Kick-off: heavy-lift octocopter cargo drone

Building contractors, mountain huts and power-line crews want to move tools and materials where a lorry can't go and a helicopter costs too much. We'll build them a battery-powered, eight-armed cargo drone, 40 a year. It is a premium product: reliability and lifting power come before cost.

Load
- Rated payload 168 kg. The cargo box and its mounting must hold 2,350 N (240 kg).
- Mass ready to fly, with batteries and without cargo: 169 kg.
- Goods up to 450 x 650 x 200 mm go in by hand, into an open box that stays on the aircraft.

Flight
- Ten minutes' hover at rated payload, with a fifth of the charge left.
- Losing any one motor or propeller must not lose the aircraft.
- Wind to 13 m/s, light rain, air to 35 °C.
- Landing at 1 m/s with the rated payload leaves no lasting damage.

Handling
- Turning rotors stay within a 5.3 m circle. For storage, one person with hand tools brings the aircraft within a 3.1 m circle.
- Batteries are changed on site with no loose fasteners, and no battery weighs over 20 kg.
- Batteries must suit the customers' 24-cell lithium chargers, 88.8 V nominal.

Safety
- Someone on the ground can cut all motors by a radio link separate from the control link. No single fault in that stop system may cut them in flight.

We have our own machining, bonding and assembly shop and a test field. Regular suppliers cover castings, forgings, extrusions, sheet metal, composites, plastics and rubber, springs, heat treatment, coatings, wound motors, cable sets and circuit boards.

## Design

**What the aircraft must lift**

The target mass of 169 kg and the 240 kg that the box must hold make 409 kg, or 4,010 N. I size the flight structure for that. For gusts and a lost motor I want about 1.7 times this thrust: 860 N an arm, 6,880 N in all. The other hard case is a landing at 1 m/s.

**One rotor or two on each arm**

In a 5.3 m circle, eight single rotors could be 1.41 m across with 70 mm between tips. They would need about 10% less ideal power than eight coaxial pairs of 1.27 m. But each motor would need roughly twice the torque, and a lost motor leaves its corner with no thrust. If the opposite corner idles to balance it, at 409 kg the other six give 669 N of their 860.

With a pair, the surviving partner still gives at least 350 N, and the opposite arm is eased to match. The six other arms then give (4,010 - 700) / 6 = 552 N each. I take the pairs: sixteen rotors on a 3.5 m circle, 69 mm between neighbouring tips. The two of a pair turn opposite ways, so their torques cancel.

**Torque and bearings**

Full thrust is 510 N from an upper rotor and 350 N from a lower one, at 3,030 rpm and about 29 N m. Torque follows thrust, so hover at 409 kg takes 29 x 4,010 / 6,880 = 17 N m. A frameless outer-rotor motor, 118 x 24 mm, gives 18 N m continuously and 30 N m at peak, so it needs no gears. The propeller bolts to the motor's bell, and the shaft carries only thrust and tilting.

Tilting in wind is about 48 N m by estimate. Two 6003 bearings with centres 54 mm apart take it as 0.9 kN each.

**Blades that fold and balance**

Each blade turns on a 10 mm shoulder screw between hub and cover, and spin pulls it straight. A 0.3 kg blade with its centre of mass near 245 mm pulls 0.3 x 0.245 x 317² = 7.4 kN. A solid 7075 blade under 4 mm thick at its widest holds this with an eye of the same piece. At 640 of each hand a year, forging dies pay. Both flanks are then milled and polished, for shape and fatigue.

**Arms as two-storey beams**

A single 99 x 1 mm tube has as much metal as two of 50 x 1 mm. Set 170 mm apart and joined at their ends, the two give up to six times its stiffness against thrust, less what they flex between joints. Each also carries its own motor.

At the fold, 860 N x 0.8 m / 0.17 m puts 4 kN along each tube. I estimate at most 86 MPa with local bending, far below the yield of 7075. A carbon tube with a 2 mm wall, thick enough for cross pins, would weigh about the same 0.45 kg/m, so I use drawn 7075, which bears pins better.

**Folding without lifting**

Arms that fold downward must be held up as they are released. An upright hinge lets the outer half swing level. Two milled 7075 leaves turn on shoulder screws in bronze bushes and close face to face. Two captive M8 screws lock them. At full thrust the lower lock and hinge share about 688 N m / 0.27 m = 2.5 kN. A sprung catch drops into a curved stay at 0 and 90 degrees.

**A hub that holds 58 kg of batteries**

Two batteries would weigh 29 kg each, so there are four of 14.5 kg. They hold 4 x 88.8 V x 45 Ah = 16 kWh and slide into an octagonal hub, 1,040 mm across flats and 250 mm deep inside. Milled 6061 corner blocks hold the arm roots. The top and bottom are 7075 sheet of 2 and 2.3 mm.

The side panels and battery doors, 2 mm thick, are the shear webs between the blocks. That saves a separate frame, but the doors must be on before the aircraft is loaded or flown.

**Cargo low, hub high**

A box close under the hub, with room to load it, would have its floor about 0.7 m up. I put the floor at 0.22 m, on two 25 x 3 mm rails, with the hub's underside at 1.18 m. Four inner legs, bonded and pinned, hang the cargo from the hub. Plates 10 mm thick take the legs' upright loads past the thin bottom sheet to the blocks and clamps.

A landing with rated payload, at 368 kg as built, brings 0.5 x 368 x 1² = 184 J. Four polyurethane rings on the skids take up to 81 J in 9 mm, and the frame flexes for the rest.

**Making forty a year**

Tubes are sawn from drawn stock, flat plates are laser-cut, and leaves, blocks, mounts and tees are milled. None of these needs a mould. The tees keep open bores that can be reached from outside. The box is 5052 sheet, because 7075-T6 would crack in its tight bends. The canopy is vacuum-formed ASA, with sloping sides that leave the mould.

Wound stators, magnet rings, controllers, contactors, batteries, plugs, radios and plungers are bought.

**Power, cables and the stop**

Each battery has a 300 A fuse and a contactor, and each motor a 125 A fuse. A 16 mm harness runs inside each arm tube. The hinge lies 53.5 mm off the tube's line, so folding takes 53.5 x π/2 = 84 mm of cable. A bow in the hub supplies it, and a nylon liner lets the harness slide.

Two stop channels, each with its own radio and 12 V supply, feed the contactor coils. Either alone keeps the motors alive, and a stop command opens both. A channel stuck closed would defeat the stop, so both are proved before take-off.

**Assembly and service**

The landing frame is bonded in a jig. The hub floor is fitted out and tested on the bench, takes the inner arms, and is screwed to the legs. Then come the top plate, avionics and canopy, the outer arms, panels, batteries and doors, and last the propellers. A battery comes out after six captive quarter-turn studs and a latch.

**Check against the brief**

- Payload 168 kg: met. At 368 kg hover takes 15 N m of the rated 18.
- 2,350 N in the box: missed. By estimate its end bends begin to yield over the rails from about 218 kg. Floor and ends must be 2 mm sheet instead of 1.5, good for at least 218 x 2 / 1.5 = 290 kg and about 1 kg heavier.
- Mass 169 kg: missed. The pieces come to about 192 kg and the cables to 8 kg, so 409 kg leaves 209 kg for cargo. Laminated plates and legs could win some back. Will the buyer accept about 201 kg, thicker box included, and a little more for its ribs and the spray guards, since the rated payload still flies?
- Goods: met. The box opens 578 x 748 mm and is 239 mm deep over the bolt heads in its floor; the inner legs leave about 510 mm where goods pass over its rim.
- Hover: to be tested. Ideal power is 43 kW. At 68% overall efficiency that is 64 kW, or 12 minutes to a fifth of the charge.
- Lost motor: to be tested. There is thrust enough, but at full thrust the partner works at 29 N m, above its continuous 18, so the aircraft must land soon. If a single blade breaks off, the other drags the arm round with up to 7.4 kN; whether the arm survives has to be worked out.
- Wind and rain: to be tested. The hub is open below the batteries, so its busbars and plugs need spray guards.
- 35 °C: to be tested. I expect the controller boxes to run 45 K above the air, at 80 °C, which the controllers' supplier must confirm.
- Landing: missed. The rings' 4 x 4.5 = 18 kN stop 368 kg at about 5 g, so the cargo loads the box like 5 x 168 = 840 kg, far past even 290. Its floor needs cross ribs that carry this; softer rings alone would need some 70 mm of travel. The frame is to be tested: I estimate 420 MPa in the rails against a yield of 500. With 240 kg they reach yield.
- 5.3 m circle: met, 4.77 m.
- 3.1 m circle: met, about 2.8 m, by one person with a key. At about 2.6 m across it is still too wide for an ordinary lorry.
- Batteries: met, 14.5 kg each, 24 cells, 88.8 V, no loose fasteners. Cargo must come out first, since the open doors no longer brace the hub. Someone will forget, so a switch at each door must bar take-off while one is off, and the loaded hub has to be worked out without its doors.
- Stop system: missed. The radios and supplies are separate, but the stop button under the hub has one head that opens a contact in each, so its failure alone can cut the motors. The button must go: no one can reach it past turning rotors, and for service the two channels' breakers, both switched off, open the contactors too. The breakers must be proved against shaking. Both channels also share one safety board, which must be split if any single fault on it can cut both.
- Forty a year: met, with no process that needs more. Cost: not costed.

Other weak spots: I estimate that an arm rings at 6.5, 20 and 23 Hz, and empty hover is at 26 Hz, a thin margin: an arm must be shaken to measure it, and its tubes changed if it is less. Flutter is estimated at 4,000 rpm against a top speed of 3,030, and needs a full calculation. Blades must be folded by their roots, since a push at the tip against the stop can bend one. A bent one could break in flight, so the flight controller must bar take-off when a rotor shakes at start; tests must set the limit.

None of these changes is in the model that follows yet, and I won't release it before the buyer has agreed to the mass, and the box, the hub without doors, the door switches, the stop button, the safety board, the spray guards, the loss of a blade and the rotor check are settled.

design.py (build123d, millimetres) builds the pieces and their assembly, and ends with product, the parts list, where each made piece names the folder of its shop programs. Its other words: bodies: what moves as one, the first standing still; joins: how the copies of a body hold; joints: a tree, each at 0 in the pose drawn; stops: copies that meet at the end of a range; cables: drawn only; order: each copy with the way it comes from, and how far; show: about six seconds of the product at work; carries: the load of its use; yearly: how many are made in a year; spec: the ratings, loads, sizes and flows of such a product; drives: what moves each axis; tools: tool points with their payload; balances: it walks, flies, swims or balances; tolerances: datums, sizes and fits that matter, by piece. Part 1 of 4:

FILE: design.py
"""Heavy-lift cargo drone: eight folding twin-tube arms, sixteen coaxial rotors, a cargo box on a braced skid frame."""
import math
from collections import defaultdict
from functools import cache

from build123d import *


# ---------------------------------------------------------------- standard holes
PITCH = {3: 0.5, 4: 0.7, 5: 0.8, 6: 1.0, 8: 1.25}
CORE = {3: 2.5, 4: 3.3, 5: 4.2, 6: 5.0, 8: 6.8}
CLEAR = {3: 3.4, 4: 4.5, 5: 5.5, 6: 6.6, 8: 9.0}
LEAD_IN, EDGE = 0.5, 0.3
BOND = 0.2  # play across a bonded tube seat
PINCH = 0.1  # play across a seat that is clamped
PRESS = 0.04
PANEL_PLAY = 0.3  # round the neck of a panel-mounted part
INSIDE_R = 6  # milled inside corners
SMALL_R = 3.5

# ---------------------------------------------------------------- hub; heights count from its middle plane
HUB_Z = 1310
HUB_FLAT, HUB_CORNER = 520, 550  # centre to the flats and to the clipped corners
HUB_HALF = 125  # half the room between the plates
TOP_T, BOTTOM_T, PANEL_T = 2, 2.3, 2
HATCH_FLAT = 124  # the board lifts out through it, and a straight driver reaches the branch fuses
ARM_ANGLES = [22.5 + 45 * k for k in range(8)]
QUARTERS = [0, 90, 180, 270]
BLOCK_BACK, BLOCK_FACE, BLOCK_NOSE, BLOCK_NOSE_D = 527, 547, 14, 58
BLOCK_WING, BLOCK_REBATE = 517, 514  # centre to the wings' faces and to the panel seats
WING_STEP, WING_END = 168, 154  # along a flat, from its middle
BLOCK_SCREW_R, ROOT_HOLE = 537, 8.2  # each tube is bonded into its block (4.1 kN at full thrust: 0.8 MPa), and pinned by the M8 that ties the block to a plate
ROOT_INSERT_L, ROOT_INSERT_W, ROOT_INSERT_WAY = 20, 24, 38  # length, width, height of the way for the liner
BLOCK_POCKETS = [(56, 17), (78, 13)]  # width, depth
BLOCK_POCKET_H = 96
BLOCK_GROOVE, BLOCK_GROOVE_Y, BLOCK_GROOVE_DEPTH = (234, 10), 34, 13
WING_GROOVE, WING_GROOVE_Y, WING_GROOVE_Z, WING_GROOVE_DEPTH = (76, 10), 42, 47.5, 6.5
NOSE_PAD, NOSE_SCREW_R, NOSE_SCREW_L = (14, 32), 555, 8  # width, height; a screw with a nylon tip sets each tube's depth while its bond cures
WING_SCREW_T, WING_SCREW_Z = 174.5, 95
BLOCK_VENTS = [(8, [(0, 14), (0, -14)]), (6, [(y, z) for y in (14, -14) for z in (32, -32)])]  # diameter, places on the face
BLOCK_SIDE_SCREW_Y, BLOCK_SIDE_THREAD = -20, 12  # a second screw beside each root bolt of the top plate
PANEL_SCREW_T, PANEL_SCREW_Z = 161, (-95, 0, 95)
RIB, RIB_SCREW_Z = (8, 6, 180), (-81, -27, 27, 81)  # width, depth, length; two behind each panel and door, under the cleats
DOOR_STUD_Z, DOOR_CLEAT_W = (-95, 95), 14  # the four panels before the packs come off by captive quarter-turn studs
STUD_D, STUD_HEAD, STUD_CAM, RECEPTACLE = 5, (11, 3), 8, (8, 9)  # lead of the cam; thread and length of the receptacle
CLEAT, CLEAT_ALONG, CLEAT_SCREW_R, CLEAT_SCREW_Z = (28, 12, 20), 125, 494, 113  # depth, width, height
CLAMP_R, CLAMP_T, CLAMP_D, CLAMP_PAD, CLAMP_WAIST, CLAMP_SLIT = 400, 10, 60, 46, 26, 7
CLAMP_SCREW_Y, CLAMP_THREAD, CLAMP_PINCH_Z = 16, 14, 42
STANDOFF_D, STANDOFF_THREAD = 8, 14
STANDOFF_XY = [(sx * x, sy * y) for x, y in ((326, 241), (315, 315), (303, 360)) for sx in (1, -1) for sy in (1, -1)]
PILLAR_R = 260  # four more standoffs, which keep the top plate from buckling
AIR_SLOT, AIR_SLOT_R, AIR_SLOT_ANGLES = (70, 8), 165, (33, 39, 45, 51, 57)  # in each quarter of the bottom plate
DAMPER_R, DAMPER_D, DAMPER_H = 135, 20, 20
STUB_XY, AERIAL_XY = (0, -345), (0, 460)

# ---------------------------------------------------------------- canopy and avionics
CANOPY = [(190, 0), (188.5, 16), (96, 116), (80, 126), (30, 134)]  # centre to the facets, height
CANOPY_WALL, CANOPY_CORNER = 2, 6
CANOPY_SCREW_Z = 30
CANOPY_RECESS, RECESS_DEPTH, RECESS_EDGE, RECESS_CORNER = [(40, 45), (104, 27)], 1.5, 4, 8  # in every other facet: height, half width
GASKET_T, GASKET_SQUEEZED, GASKET_OUT, GASKET_IN = 2, 1.6, 191, 183
LUG_BACK, LUG_FRONT, LUG_H, LUG_W, LUG_SCREW_R = 152, 180, 40, 10, 162
AVIONICS_FLAT, AVIONICS_T, AVIONICS_WAY = 146, 3, (-15, -62, 110, 24)  # cable way: x, y, length, width
UNITS = {  # bought electronics: length, width, height, distance between their two M3 holes
    "Flight controller": (94, 50, 32, 70), "Satellite receiver": (50, 50, 16, 30), "Command radio": (62, 34, 16, 44),
    "Stop radio": (50, 30, 16, 34), "Converter": (80, 44, 24, 60), "Range sensor": (44, 26, 20, 32)}
AVIONICS = [("Flight controller", 0, 0), ("Satellite receiver", -88, 0), ("Satellite receiver", 88, 0), ("Command radio", -36, 66), ("Stop radio", 36, 66), ("Stop radio", 72, -66)]

# ---------------------------------------------------------------- supply, all inside the hub
PACK_R, PACK_L, PACK_W, PACK_H, PACK_RUNNER, PACK_LEAD_IN = 240, 258, 158, 232, 5, 4
PACK_GRIP, PACK_HANDLE, PACK_GRIP_Z = (38, 120, 84), (12, 22), 150  # the recess: depth, width, height; the bar across it: thickness, height
PACK_WINDOW, PACK_WINDOW_R = (195, 100, 20), 372  # the bottom plate is open under each pack, to the rotors' wash
GUIDE_T, GUIDE_BEND, GUIDE_L, GUIDE_H, GUIDE_FOOT, GUIDE_R, GUIDE_PLAY = 1.5, 1.5, 190, 34, 20, 396, 1
GUIDE_FLARE, GUIDE_FLARE_L, GUIDE_SCREW = 25, 18, (80, 12)  # each flare catches a pack that is 8 off its line
SOCKET_L, SOCKET_W, SOCKET_H, SOCKET_SCREW_Y, SOCKET_Z = 36, 82, 44, 26, 18
CONTACT_PIN, GUIDE_PIN, SIGNAL_BLOCK = (10, 22, 17), (8, 32, 33), (14, 10, 12)  # pins: diameter, length, distance from the middle
LATCH_FLANGE, LATCH_SCREW_Y, LATCH_BODY, LATCH_PIN_D, LATCH_STROKE, LATCH_KNOB = (18, 56, 5), 20, (16, 30), 10, 9, (25, 14)
BAR_L, BAR_W, BAR_PITCH = 82, 14, 66
PAD_T, PAD_SQUEEZED, FACING_T = 6, 4, 0.5
BAR_R = {0: 398, 90: 342, 180: 398, 270: 417}  # the bars that hold the packs down
RING_OUT, RING_IN, RING_T, RING_R = 93, 71, 2.5, 82
POST_D, POST_H = 18, 40
LUG_END, FEED_END = 114, 120
BRANCH_FUSE, BRANCH_TAG, BRANCH_PITCH, BRANCH_Y = (17.5, 20), (12, 1), 42, 15.5  # BS 88 size LET: body, tags, distance between its holes
BRANCH_POST_D, BRANCH_LUG_L = 14, 24
ARM_PLUG, ARM_PLUG_R, ARM_PLUG_Y, ARM_PLUG_SCREW = (50, 18, 34), 185, 10, 18
BAY_U, BAY_V, FUSE_SIZE, CONTACTOR_SIZE, BAY_EAR = 328, 42, (80, 32, 30), (66, 46, 62), 7
CONVERTER_XY = [(0, 26), (0, -26)]
BREAKER_BAYS, BREAKER_UV, BREAKER_SIZE, BREAKER_D = (45, 225), (335, -80), (32, 19, 38), 12  # one for each converter
SENSOR_XY, SWITCH_XY, SWITCH_D = (385, -290), (-385, -290), 22
BOARD_FLAT, BOARD_T, BOARD_HOLE, BOARD_SOCKET_R, BOARD_SOCKET_Y = 98, 1.6, 5.3, 88, 9

# ---------------------------------------------------------------- arms; x runs out from the hub's centre
TUBE_D, TUBE_Z = 50, 85
TUBE_WALL = 1
# An arm rings at 6.5 Hz sideways, 20 Hz up and down and 23 Hz in twist. The blades' pitch keeps hover above all three: 26 Hz empty, 38 Hz at 409 kg.
ROOT_SEAT = TUBE_D + BOND
HINGE_R, ROTOR_R = 950, 1750
INNER_TUBE_L, OUTER_TUBE_L = 560, 565
SLEEVE_D = 53
JOINT_SOCKET_L, JOINT_HEAD_D, JOINT_HEAD_T, JOINT_LIP_D = 133, 58, 3, TUBE_D - 2 * TUBE_WALL
TUBE_GROMMET_BORE, HARNESS_GROMMET_BORE, TUBE_GROMMET_T = 38, 15, 6
HARNESS_D, LINER_D, LINER_WALL, LINER_L, LINER_PROUD = 16, 19, 0.5, 490, 4
LEAF_T, LEAF_W, LEAF_H, LEAF_CORNER, LEAF_DIP = 10, 82, 284, 8, (26, 14)
LEAF_BOSS_D, LEAF_BOSS_T, LEAF_WINDOW = 61, 6, (62, 100, 24)
EAR_Y, EAR_Z = 27, 128
KNUCKLE, KNUCKLE_R, KNUCKLE_GAP, KNUCKLE_FOOT, KNUCKLE_TOP = 20, 8, 12.5, 100, 122.2
HINGE_Y = LEAF_W / 2 + KNUCKLE_GAP
PIN_D, PIN_L, PIN_THREAD, PIN_PLAY = 10, 25, 13, 0.04  # ISO 7379 shoulder screw
PIN_SEAT = 5  # the shoulder is sunk so far into the knuckle, so that the thread's neck doesn't bend
BUSH_D, BUSH_FLANGE_D, BUSH_FLANGE_T, END_PLAY = 14, 19, 4, 0.1
BUSH_BORE = 10.05  # as reamed; pressing in closes a blade's bush by 0.026 and a hinge's by 0.015, which leaves 0.037 or more on the thickest shoulder
BUSH_SEAT = KNUCKLE_TOP + END_PLAY + BUSH_FLANGE_T
FOLD = 90  # the outer arm is longer than the way to the next hinge, so it can't fold much further
LOCK_TURNS, WEDGE_WASHER = 9, (8.7, 13.5, 2.5)
LOCK_L, LOCK_THREAD, LOCK_NECK_D, LOCK_KEEP, LOCK_BOSS_D, INSERT_D = 28, 10, 6.3, 4, 18, 12  # the last threads of the outer leaf keep the screw
STAY_R, STAY_T, STAY_ROOT, STAY_SCREW_Y, STAY_LUG = (43, 57), 10, (17, 24), (8.5, 18.5), (71, 12)  # root: length, y of its edge; lug: reach, width
STAY_SLOT, STAY_SLOT_Y, BRIDGE = (32, 18, 6.5), 11, 28  # the bridges across both leaves' windows
CATCH_D, CATCH_THREAD, CATCH_NOSE_D, CATCH_PIN_D, CATCH_HOLE, CATCH_STROKE, CATCH_KNOB = 10, 14, 9, 6, 6.2, 6, (18, 14)
INSERT_PITCH, CATCH_PITCH = 1.25, 1
BUFFER, BUFFER_Y = (12, 14, 5), -12
COLLAR_X, COLLAR_L, COLLAR_D, COLLAR_PAD, COLLAR_FOOT = 105, 56, 56, (24, 35), (14, 32)  # pads: width, height
TIE_X, TIE_D, TIE_THREAD, TIE_PROUD = 14, 8, 13, 0.3
TIE_SEAT = TIE_D + BOND
TIP_SLEEVE_X, TIP_SLEEVE_L, TIP_SLEEVE_WALL = 1460, 335, 1.3
TIP_SLOT_X, TIP_SLOT = 1606, (62, 24)  # under the controller, for its harness plug and the lamp's lead
TIP_PLUG_X, TIP_PLUG_D, TIP_PLUG_SLANT, TIP_PLUG_IN, TIP_PLUG_OUT = 1610, 22, 35, 24, 33  # where its axis leaves the controller; its length inside and outside
TIP_COLLAR_X, TIP_COLLAR_L, TIP_COLLAR_D = 1498, 30, 62  # its ring passes the tie's moment, 68 N m at full thrust, to the tube
TIP_LUG, TIP_SLIT, TIP_PINCH_Z = (20, 56), 2, 43
TIP_POST, TIP_WAIST_H = (20, 10), 80  # along and across the arm
ESC_X, ESC_BOX, ESC_ROOM, ESC_SCREW = 1597, (150, 52, 34), (126, 48, 31), (69, 18)
ESC_NOTCH, ESC_WELLS, ESC_WELL_D, ESC_WELL_DEPTH, ESC_HEAD_DEPTH = (20, 13), (-38, 0, 38), 32, 2, 5
ESC_END_ROOM = (146, 24)
FINS, FIN_T, FIN_H = 28, 1.5, 6  # on each side, along the rotor's wash: with them 90 W warm the box by 45 K
RING_L, RING_D, RING_PAD, RING_THREAD = 12, 57, (46, 31), 14
MOUNT_L, MOUNT_W, MOUNT_TOP, MOUNT_FOOT, MOUNT_SPIGOT, MOUNT_BOLT_Y = 66, 44, 36, 32, 2, 12
COLUMN_D, COLUMN_BORE, COLUMN_END = 44, 41, (50, 10)
LAMP_D, LAMP_L, LAMP_PLUG, LAMP_SCREW_IN = 54, 18, 10, 5

# ---------------------------------------------------------------- motors; heights count from the tube's axis
BEARING_IN, BEARING_OUT, BEARING_W, BEARING_SPLIT = 17, 35, 10, 22.8  # 6003-2RS
LOWER_BEARING_Z, UPPER_BEARING_Z, BASE_BORE, BEARING_BOND = 66, 120, 32, 0.025  # H7 seats with retaining compound
SPACER_D, SPACER_BORE, PRELOAD_SPRING = 20, 17.2, (28.5, 34.5, 1.5)  # the spring: bore, outside, fitted height
FOOT_D, DISC_D, DISC_Z, DISC_T, BOSS_D, BOSS_SHOULDER_D = 86, 124, 67, 3, 40, 42
BASE_SCREW_R, BASE_SCREW_ANGLES, BASE_SPOKE, BASE_SPOKE_H, BASE_WINDOW_R = 32, (30, 150, 210, 330), 10, 15, (21.5, 41.5)
VENTS, VENT_R, VENT_SPOKE, VENT_CORNER = 12, (45, 58), 5, 4.5
GROMMET_SLOT = (17.7, 5.7)
STATOR_Z, STATOR_H, STATOR_D, YOKE_R, SLOTS, TOOTH_W, COIL_W, COIL_END = 100, 24, 118, (41.5, 44), 36, 3.6, 7.2, 7
CARRIER_H, CARRIER_WALL, CARRIER_LIP, CARRIER_SPOKES, CARRIER_SPOKE, CARRIER_BOND = 16, 1.5, 1.5, 6, 2.5, 0.04
MAGNETS, MAGNET_W, MAGNET_H, AIR_GAP, IRON_R = 42, 7.4, 30, 0.6, 62.2
BELL_D, BELL_Z, BELL_TOP, BELL_WALL, BELL_ROOF, BELL_EDGE = 131, 73, 150, 1, 4, 2
BELL_BOSS_D, BELL_BOSS_Z, BELL_WINDOWS, BELL_WINDOW_R, BELL_SPOKE = 50, 157, 12, (26, 59), 5
BELL_HUB_D, BELL_NOSE = 27, (22.5, 2)  # the nose bears on the inner ring alone
SHAFT_SEAT_D, SHAFT_HEAD, SHAFT_BORE, RETAINER = 18, (24, 3), 12, (22, 4)
SHAFT_WAIST_D, SHAFT_SHORT = 16.8, 0.5  # the shaft ends short of the lower bearing's face, so that the retainer clamps the rings

# ---------------------------------------------------------------- propellers
ROTOR_D, PIVOT_R, ROOT_R, ROOT_T, WASHER_T = 1270, 50, 16, 14, 1
TOP_RPM = 3030
CONE = 2.2  # the blades rise along the sum of lift and centrifugal pull, so that their roots are hardly bent
WAVE_T, WAVE_FREE, WAVE_GAP = 0.5, 2.5, 1.5  # the wave washer that gives each pivot its friction lies under the blade, clear of the lift
BLADE_BUSH_D = 12
CAMBER, LOWER_PITCH = 0.04, 2  # of the chord, against twisting nose-up; the lower blade is steeper, since it works in the upper one's wash
PROP_PLATE_T, PROP_DISC_D, PROP_SCREW_R, PROP_SCREW_ANGLES = 9, 50, 20, (60, 120, 240, 300)
PIVOT_BOSS = (18, 6.5)
RISER_W, RISER_GAP, RISER_WELL, COVER_T, COVER_WAIST, COVER_DISC_D = 18, 0.4, (21, 13), 5, 22, 28  # the cover reaches past the relief under an ISO 7379 head
RISER_L = 2 * (PIVOT_R - ROOT_R - RISER_GAP)
PROP_PLATE_Z = BELL_BOSS_Z + PROP_PLATE_T
COVER_Z = PROP_PLATE_Z + ROOT_T + 2 * WASHER_T + WAVE_GAP
BLADE_Z = {"upper": COVER_Z - WASHER_T - ROOT_T / 2, "lower": PROP_PLATE_Z + WASHER_T + ROOT_T / 2}
PIVOT_SEAT = PIN_L - (COVER_Z + COVER_T - PROP_PLATE_Z)
PIVOT_POSITION = 0.03  # the zone for the pivot holes of hub and cover
SHANK, HEEL_T = 15.5, 13  # the heel passes under the washer
BLADE_SWING = 94  # the shank meets the riser
BLADE_ROWS = [  # radius, leading edge, trailing edge, pitch angle, thickness
    (50, SHANK, -SHANK, 0, HEEL_T), (60, SHANK, -SHANK, 0, HEEL_T), (70, SHANK, -SHANK, 0, HEEL_T), (82, 17.5, -19.5, 6, 11.5), (98, 21, -29, 14, 9.2),
    (127, 25, -46, 21, 6.5), (165, 28, -59, 22, 4.8), (215, 30, -63, 20, 4), (265, 31, -60, 17.5, 3.7), (320, 31, -51, 15, 3.5),
    (385, 30, -40, 12.5, 3.2), (450, 29, -29, 10.5, 2.9), (510, 27, -20, 9, 2.6), (565, 24, -13, 7.5, 2.4), (605, 19, -9, 6.5, 2.3), (ROTOR_D / 2, 10, -6, 6, 2.3)]

# ---------------------------------------------------------------- landing frame and box, for the corner at +x, +y
SKID_D, LEG_D, STRUT_D, BRACE_D = 40, 30, 25, 20
SKID_X, SKID_L, CAP_D, CAP_BORE, CAP_L, CAP_END = 490, 1870, 48, 39, 58, 5
CUSHION_D, CUSHION_L, CUSHION_Y = 64, 40, 772  # rings of cellular polyurethane, which give 9 at touch-down before any metal meets the ground
SKID_Z = CUSHION_D / 2
UNDERSIDE = HUB_Z - HUB_HALF - BOTTOM_T
CROSS_Y, CROSS_Z, RAIL_X = 445, 212, 155
LEG_PLATE_T, LEG_PLATE_END = 10, 13
INNER_PLATE_END, INNER_PLATE_NECK, INNER_PLATE_EAR = 11, 28, 7
LEG_FOOT, LEG_TOP = Vector(SKID_X, 745, SKID_Z), Vector(SKID_X, 120, UNDERSIDE - LEG_PLATE_T)
STRUT_FOOT, STRUT_KNEE = Vector(SKID_X, 680, SKID_Z), Vector(395, CROSS_Y, CROSS_Z)
INNER_KNEE, INNER_TOP = Vector(345, CROSS_Y, CROSS_Z), Vector(186, CROSS_Y, UNDERSIDE - LEG_PLATE_T)
SIDE_RAIL_Z, BACK_TIE_Z = 790, 880
KNEE_BRACE_Z, SKID_BRACE_Z, SKID_BRACE_Y, TOP_BRACE_Z = (600, 310), 690, 100, (860, 1080)
TEE_WALL, TEE_FILLET, TEE_SEAT = 2.5, 3, 36
LEG_FLANGE_D, LEG_FLANGE_T, LEG_SOCKET_L, LEG_FLOOR, LEG_SCREW_Y, LEG_THREAD = 50, 18, 66, 22, 15, 13
INNER_FLANGE_D, INNER_FLANGE_T, INNER_SCREW_Y, INNER_SPOT = 58, 9, 22, (11, 7)  # screwed on from beneath; spot faces: diameter, metal left under them
LEG_PIN_D, LEG_PIN_L, LEG_PIN_HOLE, LEG_PIN_IN = 5, 32, 5.1, 18  # the load hangs on the inner legs, so they are pinned as well as bonded
LUG_COLLAR_L, EYE_OUT, EYE_R, TONGUE_T, LUG_T = 20, 15, 9, 6, 8
EYE_HOLE, BRACE_FLOAT = CLEAR[6], 2  # the frame is bonded in a jig; each brace is bolted on while its glue is wet, and finds its length in its ends
BRACE_SLEEVE_D, BRACE_NECK, BRACE_FLOOR, BRACE_END_L = 24, 15, 24, 54
SADDLE_L, SADDLE_EARS, SADDLE_SCREW, SADDLE_Y = 18, (68, 13), 25, (-365, -120, 120, 365)
BOX_W, BOX_L, BOX_H, BOX_T, BOX_BEND, BOX_RIM, BOX_FLANGE = 610, 780, 250, 1.5, 1.5, 16, 22
SIDE_T = 1  # the sides carry little: the floor lies on the rails
BOX_DRAIN_D, BOX_DRAIN_X, BOX_DRAIN_Z = 8, 60, 12
BOX_RIVET_Z, BOX_RIVET_Y, BOX_RIVET_IN, RIVET_HOLE = (30, 215), range(-360, 361, 90), 13, 4.2

X, Y, Z = Vector(1, 0, 0), Vector(0, 1, 0), Vector(0, 0, 1)
UPRIGHT = (Align.CENTER, Align.CENTER, Align.MIN)


# ================================================================ shared features
def polar(r, angle, z=0.0):
    return Vector(r * math.cos(math.radians(angle)), r * math.sin(math.radians(angle)), z)


def level(points, z):
    return [(x, y, z) for x, y in points]


def drill(points, way, d, depth):
    with Locations(*[Plane(Vector(p), z_dir=way) for p in points]):
        Cylinder(d / 2, depth, align=UPRIGHT, mode=Mode.SUBTRACT)


def tap_blind(points, way, size, depth):
    drill(points, way, size, depth)
    drill(points, way, CORE[size], depth + 3 * PITCH[size])


def lead_in(points, way, d):
    with Locations(*[Plane(Vector(p), z_dir=way) for p in points]):
        Cone(d / 2 + LEAD_IN, d / 2, LEAD_IN, align=UPRIGHT, mode=Mode.SUBTRACT)


def seat(middle, way, d, length):
    """A bore right through, with a lead-in at both ends."""
    start, end = Vector(middle) - way * length / 2, Vector(middle) + way * length / 2
    drill([start], way, d, length)
    lead_in([start], way, d)
    lead_in([end], -way, d)


def half_section(points):
    """The (radius, height) outline of a turned piece."""
    with BuildSketch(Plane.XZ) as section:
        with BuildLine():
            Polyline(*points, close=True)
        make_face()
    return section.sketch


def inside_corners(sketch):
    face, found = sketch.faces()[0], []
    for corner in face.outer_wire().vertices():
        if sum(face.is_inside(Vector(corner) + polar(0.3, 30 * k + 7)) for k in range(12)) > 6:
            found.append(corner)
    return found


def octagon(flat, radius=0):
    with BuildSketch() as outline:
        RegularPolygon(flat, 8, major_radius=False, rotation=22.5)
        if radius:
            fillet(outline.vertices(), radius)
    return outline.sketch


def windows(radii, spoke_angles, spoke_w, corner):
    """The openings of a ring between its spokes."""
    with BuildSketch() as openings:
        Circle(radii[1])
        Circle(radii[0], mode=Mode.SUBTRACT)
        for angle in spoke_angles:
            Rectangle(radii[1] + 1, spoke_w, align=(Align.MIN, Align.CENTER), rotation=angle, mode=Mode.SUBTRACT)
        fillet(openings.vertices().filter_by(lambda v: abs(v.Y) > 0.01), corner)
    return openings.sketch


def collar_section(outer, inner=None, d=RING_D):
    """A ring with a flat pad (width, height) above it, and one below."""
    with BuildSketch() as section:
        Circle(d / 2)
        Rectangle(*outer, align=(Align.CENTER, Align.MIN))
        if inner:
            Rectangle(*inner, align=(Align.CENTER, Align.MAX))
        fillet(inside_corners(section.sketch_local), INSIDE_R)
    return Plane.YZ * section.sketch


def bent_section(points, t, radius):
    """Sheet of thickness t folded along points, which run anticlockwise round its outside."""
    points = [Vector(p) for p in points]
    normals = [Z.cross(b - a).normalized() for a, b in zip(points, points[1:])]
    inner = [p + n * t for p, n in zip(points, [normals[0], *[(a + b) / (1 + a.dot(b)) for a, b in zip(normals, normals[1:])], normals[-1]])]
    with BuildSketch() as section:
        with BuildLine():
            FilletPolyline(*points, radius=radius + t)
            FilletPolyline(*inner, radius=radius)
            Line(points[0], inner[0])
            Line(points[-1], inner[-1])
        make_face()
    return section.sketch


def tube(d, wall, length, cross_holes=()):
    with BuildPart() as piece:
        with BuildSketch():
            Circle(d / 2)
            Circle(d / 2 - wall, mode=Mode.SUBTRACT)
        extrude(amount=length)
        for z, hole_d in cross_holes:
            drill([(d / 2, 0, z)], -X, hole_d, d)
    return piece.part


# ================================================================ hub
def turned_by(angle, x, y):
    p = Vector(x, y).rotate(Axis.Z, angle)
    return (p.X, p.Y)


CORNERS = [(sx, sy) for sx in (1, -1) for sy in (1, -1)]
BLOCK_SCREWS = [turned_by(a, BLOCK_SCREW_R, 0) for a in ARM_ANGLES]
BLOCK_SIDE_SCREWS = [turned_by(a, BLOCK_SCREW_R, BLOCK_SIDE_SCREW_Y * (-1) ** k) for k, a in enumerate(ARM_ANGLES)]
CLAMP_SCREWS = [turned_by(a, CLAMP_R, s * CLAMP_SCREW_Y) for a in ARM_ANGLES for s in (1, -1)]
CLEAT_SCREWS = [turned_by(45 * k, CLEAT_SCREW_R, s * CLEAT_ALONG) for k in range(8) for s in (1, -1)]
DAMPER_XY = [turned_by(a, DAMPER_R, 0) for a in QUARTERS]
PILLAR_XY = [turned_by(a + 45, PILLAR_R, 0) for a in QUARTERS]
AIR_SLOTS = [a + b for a in QUARTERS for b in AIR_SLOT_ANGLES]
BREAKER_XY = [turned_by(a, *BREAKER_UV) for a in BREAKER_BAYS]
BAR_SCREWS = [turned_by(a, r + s * BAR_PITCH / 2, 0) for a, r in BAR_R.items() for s in (1, -1)]
LUG_SCREWS = [turned_by(45 * k, LUG_SCREW_R, 0) for k in range(8)]
LATCH_R = PACK_R + PACK_L + LATCH_PIN_D / 2
LATCH_XY = [turned_by(a, LATCH_R, 0) for a in QUARTERS]
LATCH_SCREWS = [turned_by(a, LATCH_R, s * LATCH_SCREW_Y) for a in QUARTERS for s in (1, -1)]
GUIDE_Y = PACK_W / 2 + GUIDE_PLAY
GUIDE_SCREWS = [turned_by(a, GUIDE_R + sx * GUIDE_SCREW[0], sy * (GUIDE_Y + GUIDE_SCREW[1])) for a in QUARTERS for sx, sy in CORNERS]
BRANCH_X = math.sqrt(RING_R ** 2 - BRANCH_Y ** 2)
BRANCHES = [(a, s) for a in ARM_ANGLES for s in (1, -1)]
BRANCH_SCREWS = [turned_by(a, BRANCH_X, s * BRANCH_Y) for a, s in BRANCHES]
BRANCH_POSTS = [turned_by(a, BRANCH_X + BRANCH_PITCH, s * BRANCH_Y) for a, s in BRANCHES]
ARM_PLUG_SCREWS = [turned_by(a, ARM_PLUG_R + e * ARM_PLUG_SCREW, s * ARM_PLUG_Y) for a, s in BRANCHES for e in (1, -1)]
SOCKET_R = PACK_R - PAD_SQUEEZED - SOCKET_L / 2
SOCKET_SCREWS = [turned_by(a, SOCKET_R, s * SOCKET_SCREW_Y) for a in QUARTERS for s in (1, -1)]
POST_XY = [turned_by(a, RING_R, 0) for a in QUARTERS]
BAY_SCREWS = [turned_by(a + 45, BAY_U + s * (size[0] / 2 - BAY_EAR), v) for a in QUARTERS for size, v in ((FUSE_SIZE, -BAY_V), (CONTACTOR_SIZE, BAY_V)) for s in (1, -1)]
MAIN_LEG_SCREWS = [(sx * (LEG_TOP.X + s * LEG_SCREW_Y), sy * LEG_TOP.Y) for sx, sy in CORNERS for s in (1, -1)]
INNER_LEG_SCREWS = [(sx * INNER_TOP.X, sy * (INNER_TOP.Y + s * INNER_SCREW_Y)) for sx, sy in CORNERS for s in (1, -1)]
ANTENNA_D, SENSOR_WINDOW, DRAIN_D = 10, 18, 8


def unit_screws(name, x, y):
    return [(x + s * UNITS[name][3] / 2, y) for s in (1, -1)]


UNIT_SCREWS = [p for xy in CONVERTER_XY for p in unit_screws("Converter", *xy)] + unit_screws("Range sensor", *SENSOR_XY)
AVIONICS_SCREWS = [p for unit in AVIONICS for p in unit_screws(*unit)]
PANEL_SCREWS = [(s * PANEL_SCREW_T, z) for s in (1, -1) for z in PANEL_SCREW_Z] + [(s * CLEAT_ALONG, CLEAT_SCREW_Z) for s in (1, -1)]
DOOR_STUDS = [(s * PANEL_SCREW_T, z) for s in (1, -1) for z in DOOR_STUD_Z] + PANEL_SCREWS[-2:]
RIB_SCREWS = [(s * CLEAT_ALONG, z) for s in (1, -1) for z in RIB_SCREW_Z]
PANEL_HOLES, DOOR_HOLES = [(CLEAR[4], PANEL_SCREWS + RIB_SCREWS)], [(CLEAR[STUD_D], DOOR_STUDS), (CLEAR[4], RIB_SCREWS)]
TOP_HOLES = [(ROOT_HOLE, BLOCK_SCREWS), (CLEAR[5], BLOCK_SIDE_SCREWS + CLAMP_SCREWS + STANDOFF_XY + PILLAR_XY + DAMPER_XY + BAR_SCREWS + CLEAT_SCREWS), (CLEAR[4], LUG_SCREWS),
             (ANTENNA_D + PANEL_PLAY, [STUB_XY, AERIAL_XY])]
BOTTOM_HOLES = [(ROOT_HOLE, BLOCK_SCREWS), (CLEAR[6], MAIN_LEG_SCREWS),
                (CLEAR[5], CLAMP_SCREWS + STANDOFF_XY + PILLAR_XY + DAMPER_XY + LATCH_SCREWS + GUIDE_SCREWS + SOCKET_SCREWS + POST_XY + BRANCH_POSTS + BAY_SCREWS),
                (LATCH_PIN_D + PANEL_PLAY, LATCH_XY), (CLEAR[3], UNIT_SCREWS + ARM_PLUG_SCREWS), (DRAIN_D, [(0, 0)]), (SENSOR_WINDOW, [SENSOR_XY]), (SWITCH_D + PANEL_PLAY, [SWITCH_XY]), (BREAKER_D + PANEL_PLAY, BREAKER_XY)]


def hub_plate(t, holes, openings):
    with BuildPart() as plate:
        with BuildSketch():
            add(octagon(HUB_FLAT))
            RegularPolygon(HUB_CORNER, 8, major_radius=False, mode=Mode.INTERSECT)
            for d, points in holes:
                with Locations(*points):
                    Circle(d / 2, mode=Mode.SUBTRACT)
            add(openings, mode=Mode.SUBTRACT)
        extrude(amount=t)
    return plate.part


@cache
def make_top_plate():
    return hub_plate(TOP_T, TOP_HOLES, octagon(HATCH_FLAT, 20))


@cache
def make_bottom_plate():
    with BuildSketch() as openings:
        for angle in AIR_SLOTS:
            with Locations(polar(AIR_SLOT_R, angle)):
                SlotOverall(*AIR_SLOT, rotation=angle)
        with PolarLocations(PACK_WINDOW_R, len(QUARTERS)):
            RectangleRounded(*PACK_WINDOW)
    return hub_plate(BOTTOM_T, BOTTOM_HOLES, openings.sketch)


LEG_PLATE_SCREW = (BLOCK_SCREWS[0][0] - LEG_TOP.X, BLOCK_SCREWS[0][1] - LEG_TOP.Y)
LEG_PLATE_HOLES = [(CLEAR[6], [(s * LEG_SCREW_Y, 0) for s in (1, -1)]), (CLEAR[8], [LEG_PLATE_SCREW])]


@cache
def make_leg_plate():
    """Takes a main leg's landing load past the thin bottom plate, to the nearest corner block."""
    with BuildPart() as plate:
        with BuildSketch():
            Circle(LEG_FLANGE_D / 2)
            with Locations(LEG_PLATE_SCREW):
                Circle(LEG_PLATE_END)
            make_hull()
            for d, points in LEG_PLATE_HOLES:
                with Locations(*points):
                    Circle(d / 2, mode=Mode.SUBTRACT)
        extrude(amount=LEG_PLATE_T)
    return plate.part


INNER_PLATE_BOLT, *INNER_PLATE_EARS = [(x - INNER_TOP.X, y - INNER_TOP.Y) for x, y in (BLOCK_SCREWS[1], *CLAMP_SCREWS[2:4])]
INNER_PLATE_HOLES = [(CLEAR[8], [INNER_PLATE_BOLT]), (CLEAR[5], INNER_PLATE_EARS)]
INNER_PLATE_THREADS = [(0, s * INNER_SCREW_Y) for s in (1, -1)]


@cache
def make_inner_plate():
    """Bridges from a corner block to its inner clamp, so that the cargo hangs on these and not on the thin bottom plate."""
    middle = Vector(turned_by(ARM_ANGLES[1], CLAMP_R, 0)) - Vector(INNER_TOP.X, INNER_TOP.Y)
    with BuildPart() as plate:
        with BuildSketch() as outline:
            Circle(INNER_FLANGE_D / 2)
            with Locations(INNER_PLATE_BOLT):
                Circle(INNER_PLATE_END)
            make_hull()
            Rectangle(middle.length, INNER_PLATE_NECK, align=(Align.MIN, Align.CENTER), rotation=middle.get_signed_angle(X))
            with Locations(middle):
                RectangleRounded(2 * INNER_PLATE_EAR, 2 * (CLAMP_SCREW_Y + INNER_PLATE_EAR), 4, rotation=ARM_ANGLES[1])
            fillet(inside_corners(outline.sketch_local), SMALL_R)
            for d, points in [*INNER_PLATE_HOLES, (6, INNER_PLATE_THREADS)]:
                with Locations(*points):
                    Circle(d / 2, mode=Mode.SUBTRACT)
        extrude(amount=LEG_PLATE_T)
    return plate.part


def panel(holes):
    with BuildPart() as sheet:
        with BuildSketch():
            RectangleRounded(2 * WING_STEP - 1, 2 * HUB_HALF - 1, 2)
            for d, points in holes:
                with Locations(*points):
                    Circle(d / 2, mode=Mode.SUBTRACT)
        extrude(amount=PANEL_T)
    return sheet.part


@cache
def make_side_panel():
    return panel(PANEL_HOLES)


@cache
def make_pack_door():
    return panel(DOOR_HOLES)


@cache
def make_panel_rib():
    """Keeps a thin panel from drumming in the rotors' wash."""
    with BuildPart() as rib:
        Box(*RIB)
        drill([(0, RIB[1] / 2, z) for z in RIB_SCREW_Z], -Y, 4, RIB[1])
    return rib.part


CLEAT_THREAD = 11


def cleat(width, size):
    """Ties the upper edge of a side panel or a door to the top plate."""
    with BuildPart() as piece:
        with Locations((BLOCK_REBATE, 0, HUB_HALF)):
            Box(CLEAT[0], width, CLEAT[2], align=(Align.MAX, Align.CENTER, Align.MAX))
        drill([(CLEAT_SCREW_R, 0, HUB_HALF)], -Z, 5, CLEAT[2])
        tap_blind([(BLOCK_REBATE, 0, CLEAT_SCREW_Z)], -X, size, CLEAT_THREAD)
    return piece.part


@cache
def make_panel_cleat():
    return cleat(CLEAT[1], 4)


@cache
def make_door_cleat():
    return cleat(DOOR_CLEAT_W, RECEPTACLE[0])


def on_wing(side, out, along):
    """A point in a corner block's plan, from its distance out to the neighbouring flat and along that flat."""
    return Vector(out, -side * along).rotate(Axis.Z, side * 22.5)


WING_THREADS = {1: (4, PANEL_SCREW_Z), -1: (RECEPTACLE[0], DOOR_STUD_Z)}


def nose_section():
    with BuildSketch() as section:
        Circle(BLOCK_NOSE_D / 2)
        with Locations((0, NOSE_PAD[1])):
            Rectangle(NOSE_PAD[0], NOSE_PAD[1] - TUBE_D / 2, align=(Align.CENTER, Align.MAX))
        make_hull()
    return section.sketch


@cache
def make_corner_block():
    """Drawn where it stands on its arm's line, with a side panel's wing at +y and a door's at -y; every other block is turned over."""
    face_edge = (BLOCK_WING - BLOCK_FACE * math.cos(math.radians(22.5))) / math.sin(math.radians(22.5))
    tip = on_wing(1, BLOCK_REBATE, WING_END)
    plan = [Vector(BLOCK_FACE, face_edge), on_wing(1, BLOCK_WING, WING_STEP), on_wing(1, BLOCK_REBATE, WING_STEP), tip, Vector(BLOCK_BACK, tip.Y)]
    depth, nose = BLOCK_FACE + BLOCK_NOSE - BLOCK_BACK, nose_section()
    with BuildPart() as block:
        with BuildSketch():
            with BuildLine():
                Polyline(*plan, *[(p.X, -p.Y) for p in reversed(plan)], close=True)
            make_face()
        extrude(amount=HUB_HALF, both=True)
        with BuildSketch(Plane.YZ.offset(BLOCK_FACE)):
            with Locations(Pos(0, TUBE_Z), Pos(0, -TUBE_Z) * Rot(0, 0, 180)):
                add(nose)
        extrude(amount=BLOCK_NOSE)
        for width, pocket_depth in BLOCK_POCKETS:
            with BuildSketch(Plane.YZ.offset(BLOCK_BACK)):
                RectangleRounded(width, BLOCK_POCKET_H, 7)
            extrude(amount=pocket_depth, mode=Mode.SUBTRACT)
        with BuildSketch(Plane.YZ.offset(BLOCK_BACK)):
            with Locations((BLOCK_GROOVE_Y, 0), (-BLOCK_GROOVE_Y, 0)):
                SlotOverall(*BLOCK_GROOVE, rotation=90)
        extrude(amount=BLOCK_GROOVE_DEPTH, mode=Mode.SUBTRACT)
        with BuildSketch(Plane.YZ.offset(BLOCK_BACK)):
            with Locations(*[(sy * WING_GROOVE_Y, sz * WING_GROOVE_Z) for sy, sz in CORNERS]):
                SlotOverall(*WING_GROOVE, rotation=90)
        extrude(amount=WING_GROOVE_DEPTH, mode=Mode.SUBTRACT)
        for d, points in BLOCK_VENTS:
            drill([(BLOCK_FACE, *p) for p in points], -X, d, 10)
        for s in (1, -1):
            seat((BLOCK_BACK + depth / 2, 0, s * TUBE_Z), X, ROOT_SEAT, depth)
            tap_blind([(BLOCK_SCREW_R, BLOCK_SIDE_SCREW_Y, s * HUB_HALF)], -s * Z, 5, BLOCK_SIDE_THREAD)
            drill([(BLOCK_SCREW_R, 0, s * HUB_HALF)], -s * Z, ROOT_HOLE, HUB_HALF - TUBE_Z)
            drill([(BLOCK_SCREW_R, 0, s * TUBE_Z)], -s * Z, 8, TUBE_Z - BLOCK_POCKET_H / 2 + 1)
            drill([(NOSE_SCREW_R, 0, s * (TUBE_Z + NOSE_PAD[1]))], -s * Z, 4, NOSE_PAD[1])
            drill([on_wing(s, BLOCK_WING, WING_SCREW_T) + Z * z * WING_SCREW_Z for z in (1, -1)], -polar(1, s * 22.5), 3, 7)
            size, heights = WING_THREADS[s]
            drill([on_wing(s, BLOCK_REBATE, PANEL_SCREW_T) + Z * z for z in heights], -polar(1, s * 22.5), size, 14)
    return block.part


@cache
def make_inner_clamp():
    with BuildPart() as clamp:
        with BuildSketch(Plane.YZ) as outline:
            Rectangle(CLAMP_WAIST, 2 * TUBE_Z)
            for s in (1, -1):
                with Locations((0, s * TUBE_Z)):
                    Circle(CLAMP_D / 2)
                with Locations((0, s * (TUBE_Z + HUB_HALF) / 2)):
                    Rectangle(CLAMP_PAD, HUB_HALF - TUBE_Z)
            fillet(inside_corners(outline.sketch_local), INSIDE_R)
            Rectangle(CLAMP_SLIT, 2 * TUBE_Z, mode=Mode.SUBTRACT)
        extrude(amount=CLAMP_T / 2, both=True)
        for s in (1, -1):
            seat((0, 0, s * TUBE_Z), X, ROOT_SEAT, CLAMP_T)
            tap_blind([(0, y * CLAMP_SCREW_Y, s * HUB_HALF) for y in (1, -1)], -s * Z, 5, CLAMP_THREAD)
            drill([(0, 0, s * CLAMP_PINCH_Z)], Y, CLEAR[5], CLAMP_WAIST / 2)
            drill([(0, 0, s * CLAMP_PINCH_Z)], -Y, 5, CLAMP_WAIST / 2)
    return clamp.part


def spacer(d, length, thread):
    """A rod with an M5 hole in each end."""
    with BuildPart() as rod:
        Cylinder(d / 2, length)
        chamfer(rod.edges().filter_by(GeomType.CIRCLE), EDGE)
        for s in (1, -1):
            tap_blind([(0, 0, s * length / 2)], -s * Z, 5, thread)
    return rod.part


@cache
def make_standoff():
    return spacer(STANDOFF_D, 2 * HUB_HALF, STANDOFF_THREAD)


# ================================================================ canopy
FACET = Vector(CANOPY[2][1] - CANOPY[1][1], 0, CANOPY[1][0] - CANOPY[2][0]).normalized()  # square to a facet, outward
CANOPY_SCREW = Vector(CANOPY[1][0] - (CANOPY_SCREW_Z - CANOPY[1][1]) * FACET.Z / FACET.X, 0, CANOPY_SCREW_Z)
LUG_HOLE = CANOPY_SCREW - FACET * CANOPY_WALL + Z * GASKET_SQUEEZED

def facet_recess(wall):
    """A shallow panel with sloping edges, in the facet at +x or in the inside of its wall."""
    facet, sections = Plane(CANOPY_SCREW, x_dir=Y, z_dir=FACET), []
    for depth, inset in ((-RECESS_DEPTH, -RECESS_EDGE), (RECESS_DEPTH, RECESS_EDGE)):
        low, high = [(half - inset, (z - CANOPY_SCREW_Z) / FACET.X + way * inset) for (z, half), way in zip(CANOPY_RECESS, (1, -1))]
        with BuildSketch(facet.offset(-wall - depth)) as outline:
            Polygon(low, high, (-high[0], high[1]), (-low[0], low[1]), align=None)
            fillet(outline.vertices(), RECESS_CORNER - inset)
        sections.append(outline.sketch)
    with BuildPart() as recess:
        loft(sections, ruled=True)
    return recess.part


def canopy_body(wall=0.0, below=0.0):
    """The canopy's outer shape, or the room inside a wall, carried on below the rim."""
    line = [Vector(p) for p in CANOPY] + [Vector(0, CANOPY[-1][1])]
    normals = [Z.cross(b - a).normalized() for a, b in zip(line, line[1:])]
    rows = [p + (a + b) * (wall / (1 + a.dot(b))) for p, a, b in zip(line[1:], normals, normals[1:])]
    skirt = line[1] - line[0]
    recess = facet_recess(wall)
    rows.insert(0, rows[0] - skirt * ((rows[0].Y + below) / skirt.Y))
    with BuildPart() as body:
        loft([Pos(0, 0, row.Y) * octagon(row.X, CANOPY_CORNER - wall) for row in rows], ruled=True)
        for a in QUARTERS:
            add(recess.rotate(Axis.Z, a + 45), mode=Mode.SUBTRACT)
    return body.part


@cache
def make_canopy():
    outside, room = canopy_body(), canopy_body(CANOPY_WALL, 1)
    with BuildPart() as canopy:
        add(outside)
        add(room, mode=Mode.SUBTRACT)
        for k in range(8):
            drill([(CANOPY_SCREW + FACET).rotate(Axis.Z, 45 * k)], -FACET.rotate(Axis.Z, 45 * k), CLEAR[3], CANOPY_WALL + 2)
    return canopy.part


@cache
def make_canopy_gasket():
    with BuildPart() as gasket:
        with BuildSketch():
            add(octagon(GASKET_OUT, CANOPY_CORNER))
            add(octagon(GASKET_IN, 3), mode=Mode.SUBTRACT)
        extrude(amount=GASKET_T)
    return gasket.part


@cache
def make_canopy_lug():
    hole, slope = LUG_HOLE, FACET.X / FACET.Z
    with BuildPart() as lug:
        with BuildSketch(Plane.XZ):
            with BuildLine():
                Polyline((LUG_BACK, 0), (LUG_FRONT, 0), (LUG_FRONT, hole.Z - (LUG_FRONT - hole.X) * slope), (hole.X - (LUG_H - hole.Z) / slope, LUG_H), (LUG_BACK, LUG_H), close=True)
            make_face()
        extrude(amount=LUG_W / 2, both=True)
        tap_blind([hole], -FACET, 3, 8)
        tap_blind([(LUG_SCREW_R, 0, 0)], Z, 4, 10)
    return lug.part


@cache
def make_avionics_tray():
    with BuildPart() as tray:
        with BuildSketch():
            add(octagon(AVIONICS_FLAT, 20))
            with Locations(AVIONICS_WAY[:2]):
                SlotOverall(*AVIONICS_WAY[2:], mode=Mode.SUBTRACT)
            with Locations(*DAMPER_XY):
                Circle(CLEAR[5] / 2, mode=Mode.SUBTRACT)
            with Locations(*AVIONICS_SCREWS):
                Circle(CLEAR[3] / 2, mode=Mode.SUBTRACT)
        extrude(amount=AVIONICS_T)
    return tray.part


# ================================================================ supply
BAR_H = 2 * HUB_HALF - PACK_H - FACING_T - PAD_SQUEEZED
FLARE_FOOT = GUIDE_T + GUIDE_BEND + 1  # the flares begin above the foot's bend


@cache
def make_pack_guide():
    """An angle with flared ends, drawn lying on its wall; a pack slides between two, on the bare bottom plate."""
    flare, half = polar(1, GUIDE_FLARE), GUIDE_L / 2
    corner = half + (GUIDE_T + GUIDE_BEND) * math.tan(math.radians(GUIDE_FLARE / 2))
    tip = Vector(corner, 0) + flare * GUIDE_FLARE_L
    with BuildPart() as guide:
        extrude(Plane.YZ * bent_section([(0, GUIDE_FOOT), (0, 0), (GUIDE_H, 0)], GUIDE_T, GUIDE_BEND), half, both=True)
        wall = bent_section([(-tip.X, tip.Y), (-corner, 0), (corner, 0), tip], GUIDE_T, GUIDE_BEND)
        extrude(Plane.XZ.offset(-FLARE_FOOT) * wall, GUIDE_H - FLARE_FOOT, dir=Y)
        drill([(s * GUIDE_SCREW[0], 0, GUIDE_SCREW[1]) for s in (1, -1)], Y, CLEAR[5], GUIDE_T)
    return guide.part


@cache
def make_pack_bar():
    with BuildPart() as bar:
        with BuildSketch():
            RectangleRounded(BAR_L, BAR_W, 3)
            with Locations((BAR_PITCH / 2, 0), (-BAR_PITCH / 2, 0)):
                Circle(5 / 2, mode=Mode.SUBTRACT)
        extrude(amount=BAR_H)
    return bar.part


def pad(t):
    with BuildPart() as piece:
        with BuildSketch():
            RectangleRounded(BAR_L, BAR_W, 3)
        extrude(amount=t)
    return piece.part


@cache
def make_pack_pad():
    """Foam that takes up the scatter of a pack's size: one presses it down, another back against its latch."""
    return pad(PAD_T)


@cache
def make_pad_facing():
    """Lets the pack slide under the upper pad."""
    return pad(FACING_T)


FEED_XY = [turned_by(a + 45, RING_R, 0) for a in QUARTERS]
MINUS_SCREWS, PLUS_SCREWS = [turned_by(a, RING_R, 0) for a in ARM_ANGLES] + FEED_XY, BRANCH_SCREWS + FEED_XY


def busbar(screws):
    with BuildPart() as ring:
        with BuildSketch():
            Circle(RING_OUT)
            Circle(RING_IN, mode=Mode.SUBTRACT)
        extrude(amount=RING_T)
        drill(level(screws, 0), Z, CLEAR[6], RING_T)
        drill(level(POST_XY, 0), Z, CLEAR[5], RING_T)
    return ring.part


@cache
def make_busbar():
    return busbar(MINUS_SCREWS)


@cache
def make_fuse_busbar():
    return busbar(PLUS_SCREWS)


@cache
def make_safety_board():
    with BuildPart() as board:
        with BuildSketch():
            RegularPolygon(BOARD_FLAT, 8, major_radius=False)
            with Locations(*POST_XY):
                Circle(BOARD_HOLE / 2, mode=Mode.SUBTRACT)
        extrude(amount=BOARD_T)
    return board.part


# ================================================================ arm and its folding joint
INNER_TUBE_X = HINGE_R - JOINT_HEAD_T - INNER_TUBE_L
TIE_L = 2 * (TUBE_Z + COLLAR_PAD[1] + TIE_PROUD)
TIE_PLACES = [COLLAR_X - TIE_X, COLLAR_X + TIE_X]
INNER_TUBE_HOLES = [(BLOCK_SCREW_R - INNER_TUBE_X, ROOT_HOLE), *[(HINGE_R - x - INNER_TUBE_X, TIE_SEAT) for x in TIE_PLACES]]
OUTER_TUBE_HOLES = [(x - JOINT_HEAD_T, TIE_SEAT) for x in TIE_PLACES]


@cache
def make_inner_tube():
    return tube(TUBE_D, TUBE_WALL, INNER_TUBE_L, INNER_TUBE_HOLES)


@cache
def make_outer_tube():
    return tube(TUBE_D, TUBE_WALL, OUTER_TUBE_L, OUTER_TUBE_HOLES)


TUBE_GROMMET_D = JOINT_LIP_D - BOND


@cache
def make_tube_grommet():
    """Keeps the harness off the inner tube's edge as it slides and bends in folding."""
    return tube(TUBE_GROMMET_D, (TUBE_GROMMET_D - TUBE_GROMMET_BORE) / 2, TUBE_GROMMET_T)


@cache
def make_harness_grommet():
    """Grips the harness in the middle of the outer tube's mouth, so that the arm pushes it back as it unfolds and the leaves can't catch it."""
    return tube(TUBE_GROMMET_D, (TUBE_GROMMET_D - HARNESS_GROMMET_BORE) / 2, TUBE_GROMMET_T)


LINER_Y = (TUBE_D - LINER_D) / 2 - TUBE_WALL


@cache
def make_harness_liner():
    """The harness slides in it, past the root bolt and both tie rods."""
    return tube(LINER_D, LINER_WALL, LINER_L)


@cache
def make_root_insert():
    """Bonded into an inner tube round the root bolt, which bears on its web from wall to wall. The liner passes on either side."""
    with BuildPart() as insert:
        with BuildSketch():
            Circle((JOINT_LIP_D - BOND) / 2)
            Rectangle(TUBE_D, ROOT_INSERT_W, mode=Mode.INTERSECT)
            with Locations((0, LINER_Y), (0, -LINER_Y)):
                SlotOverall(ROOT_INSERT_WAY, LINER_D + BOND, mode=Mode.SUBTRACT)
        extrude(amount=ROOT_INSERT_L / 2, both=True)
        drill([(TUBE_D / 2, 0, 0)], -X, ROOT_HOLE, TUBE_D)
    return insert.part


def joint_socket_outline():
    bore, out = (TUBE_D + BOND) / 2, SLEEVE_D / 2
    return [(JOINT_LIP_D / 2, 0), (JOINT_HEAD_D / 2, 0), (JOINT_HEAD_D / 2, JOINT_HEAD_T), (out, JOINT_HEAD_T), (out, JOINT_SOCKET_L - 0.3), (out - 0.3, JOINT_SOCKET_L),
            (bore + 0.3, JOINT_SOCKET_L), (bore, JOINT_SOCKET_L - 0.3), (bore, JOINT_HEAD_T), (JOINT_LIP_D / 2, JOINT_HEAD_T)]


@cache
def make_joint_socket():
    with BuildPart() as socket:
        revolve(half_section(joint_socket_outline()), Axis.Z)
        drill([(SLEEVE_D / 2, 0, z) for z in TIE_PLACES], -X, TIE_SEAT, SLEEVE_D)
    return socket.part


LEAF_BACK = LEAF_T + LEAF_BOSS_T
CATCH_X, CATCH_END = -LEAF_BACK / 2, STAY_SLOT_Y - STAY_SLOT[0] / 2  # the catch's axis, and the y at which its body ends


def leaf_windows(side):
    with BuildSketch() as openings:
        RectangleRounded(*LEAF_WINDOW)
        Rectangle(LEAF_W, BRIDGE, mode=Mode.SUBTRACT)
        fillet(openings.vertices().filter_by(lambda v: abs(v.Y) < BRIDGE / 2 + 0.01), STAY_SLOT[2])
        if side < 0:
            with Locations((STAY_SLOT_Y, 0)):
                RectangleRounded(*STAY_SLOT)
    return openings.sketch


def leaf(side):
    """One half of the fold, on that side of the plane x = 0. The stay is screwed to the outer leaf's bridge and runs through the inner one's."""
    foot, top = (BUSH_SEAT, LEAF_H / 2) if side > 0 else (KNUCKLE_FOOT, KNUCKLE_TOP)
    reach, openings = KNUCKLE / 2, leaf_windows(side)
    with BuildPart() as piece:
        with BuildSketch(Plane.YZ) as outline:
            Rectangle(LEAF_W, LEAF_H)
            fillet(outline.vertices().filter_by(lambda v: side < 0 or v.X < 0), LEAF_CORNER)
            with Locations((0, LEAF_H / 2), (0, -LEAF_H / 2)):
                RectangleRounded(LEAF_DIP[0], 2 * LEAF_DIP[1], 8, mode=Mode.SUBTRACT)
            add(openings, mode=Mode.SUBTRACT)
            for s in (1, -1):
                with Locations((LEAF_W / 2, s * (foot + top) / 2)):
                    Rectangle(KNUCKLE_GAP + KNUCKLE / 2, top - foot, align=(Align.MIN, Align.CENTER))
            fillet(inside_corners(outline.sketch_local), SMALL_R)
        extrude(amount=side * LEAF_T)
        for s in (1, -1):
            with BuildSketch(Plane.XY.offset(s * foot)) as knuckle:
                with Locations((-side * reach / 2, HINGE_Y)):
                    Rectangle(reach, KNUCKLE)
                fillet(knuckle.vertices().filter_by(lambda v: abs(v.X) > 1), KNUCKLE_R)
            extrude(amount=s * (top - foot))
            with BuildSketch(Plane.YZ.offset(side * LEAF_T)):
                with Locations((0, s * TUBE_Z)):
                    Circle(LEAF_BOSS_D / 2)
                if side > 0:
                    with Locations((-EAR_Y, s * EAR_Z)):
                        Circle(LOCK_BOSS_D / 2)
            extrude(amount=side * LEAF_BOSS_T)
            drill([(0, 0, s * TUBE_Z)], side * X, SLEEVE_D + PINCH, LEAF_BACK)
            drill([(0, 0, s * TUBE_Z)], side * X, JOINT_HEAD_D + 1, JOINT_HEAD_T)
            lead_in([(0, 0, s * TUBE_Z)], side * X, JOINT_HEAD_D + 1)
            drill([(0, EAR_Y, s * EAR_Z)], side * X, CLEAR[8], LEAF_T)
            drill([(0, -EAR_Y, s * EAR_Z)], side * X, 8 if side > 0 else INSERT_D, LEAF_BACK)
            drill([(0, HINGE_Y, s * top)], -s * Z, BUSH_D if side > 0 else 8, top - foot)
            if side < 0:
                drill([(0, HINGE_Y, s * top)], -s * Z, PIN_D, PIN_SEAT)
            else:
                drill([(0, -EAR_Y, s * EAR_Z)], X, CLEAR[8], LEAF_BACK - LOCK_KEEP)
        if side > 0:
            drill([(0, y, 0) for y in STAY_SCREW_Y], X, CLEAR[5], LEAF_T)
        else:
            with Locations((-LEAF_T, -LEAF_W / 2, 0)):
                Box(LEAF_BOSS_T, CATCH_END + LEAF_W / 2, STAY_SLOT[1], align=(Align.MAX, Align.MIN, Align.CENTER))
            drill([(CATCH_X, -LEAF_W / 2, 0)], Y, CATCH_NOSE_D, LEAF_W / 2)
            drill([(CATCH_X, -LEAF_W / 2, 0)], Y, CATCH_D, CATCH_THREAD + 2)
    return piece.part


@cache
def make_inner_leaf():
    return leaf(-1)


@cache
def make_outer_leaf():
    return leaf(1)


CATCH_TIP = HINGE_Y - STAY_R[1] + CATCH_STROKE - LEAD_IN
CATCH_HOLES = [(Y * HINGE_Y + Vector(CATCH_X, -STAY_R[1]).rotate(Axis.Z, -a), Y.rotate(Axis.Z, -a)) for a in (0, FOLD)]  # mouth and direction
STAY_THREAD = 11


@cache
def make_fold_stay():
    """An arc about the hinge. The catch drops into it with the arm straight and folded, and its lug ends the fold on the buffer."""
    lug_y = HINGE_Y + LEAF_BACK + BUFFER[2]
    with BuildPart() as stay:
        with BuildSketch() as outline:
            with Locations((0, HINGE_Y)):
                Circle(STAY_R[1])
                Circle(STAY_R[0], mode=Mode.SUBTRACT)
            with Locations((0, STAY_ROOT[1])):
                Rectangle(STAY_ROOT[0], STAY_ROOT[1] - STAY_SCREW_Y[0], align=Align.MAX)
            with Locations((-STAY_LUG[0], lug_y)):
                Rectangle(STAY_LUG[0] - STAY_R[0], STAY_LUG[1], align=Align.MIN)
            with Locations((0, lug_y + STAY_LUG[1])):
                Rectangle(2 * STAY_R[1], 2 * STAY_R[1], align=Align.MAX, mode=Mode.INTERSECT)
            fillet(inside_corners(outline.sketch_local), SMALL_R)
        extrude(amount=STAY_T / 2, both=True)
        tap_blind([(0, y, 0) for y in STAY_SCREW_Y], -X, 5, STAY_THREAD)
        for mouth, way in CATCH_HOLES:
            drill([mouth], way, CATCH_HOLE, CATCH_STROKE)
    return stay.part


@cache
def make_fold_buffer():
    with BuildPart() as buffer:
        with BuildSketch():
            RectangleRounded(*BUFFER[:2], 2)
        extrude(amount=BUFFER[2])
    return buffer.part


def hinge_bush_outline():
    out, end = (BUSH_D + PRESS) / 2, LEAF_H / 2 - BUSH_SEAT - 0.2
    return [(BUSH_BORE / 2, -BUSH_FLANGE_T), (BUSH_FLANGE_D / 2, -BUSH_FLANGE_T), (BUSH_FLANGE_D / 2, 0), (out, 0), (out, end - 1), (out - 0.4, end), (BUSH_BORE / 2 + 0.4, end), (BUSH_BORE / 2, end - 0.4)]


@cache
def make_hinge_bush():
    with BuildPart() as bush:
        revolve(half_section(hinge_bush_outline()), Axis.Z)
    return bush.part


@cache
def make_tie_collar():
    with BuildPart() as collar:
        extrude(collar_section(COLLAR_PAD, COLLAR_FOOT, COLLAR_D), COLLAR_L / 2, both=True)
        seat((0, 0, 0), X, SLEEVE_D + BOND, COLLAR_L)
        drill([(s * TIE_X, 0, COLLAR_PAD[1]) for s in (1, -1)], -Z, TIE_SEAT, COLLAR_PAD[1] + COLLAR_FOOT[1])
    return collar.part


@cache
def make_tie_rod():
    """Bonded right through both tubes and their collars. Its ends stand proud of the pads, so that screws and washers keep it in and squeeze no tube."""
    return spacer(TIE_D, TIE_L, TIE_THREAD)


# ================================================================ arm tip
COLUMN_L = 2 * (TUBE_Z - MOUNT_FOOT)
BASE_SCREWS = [polar(BASE_SCREW_R, a) for a in BASE_SCREW_ANGLES]
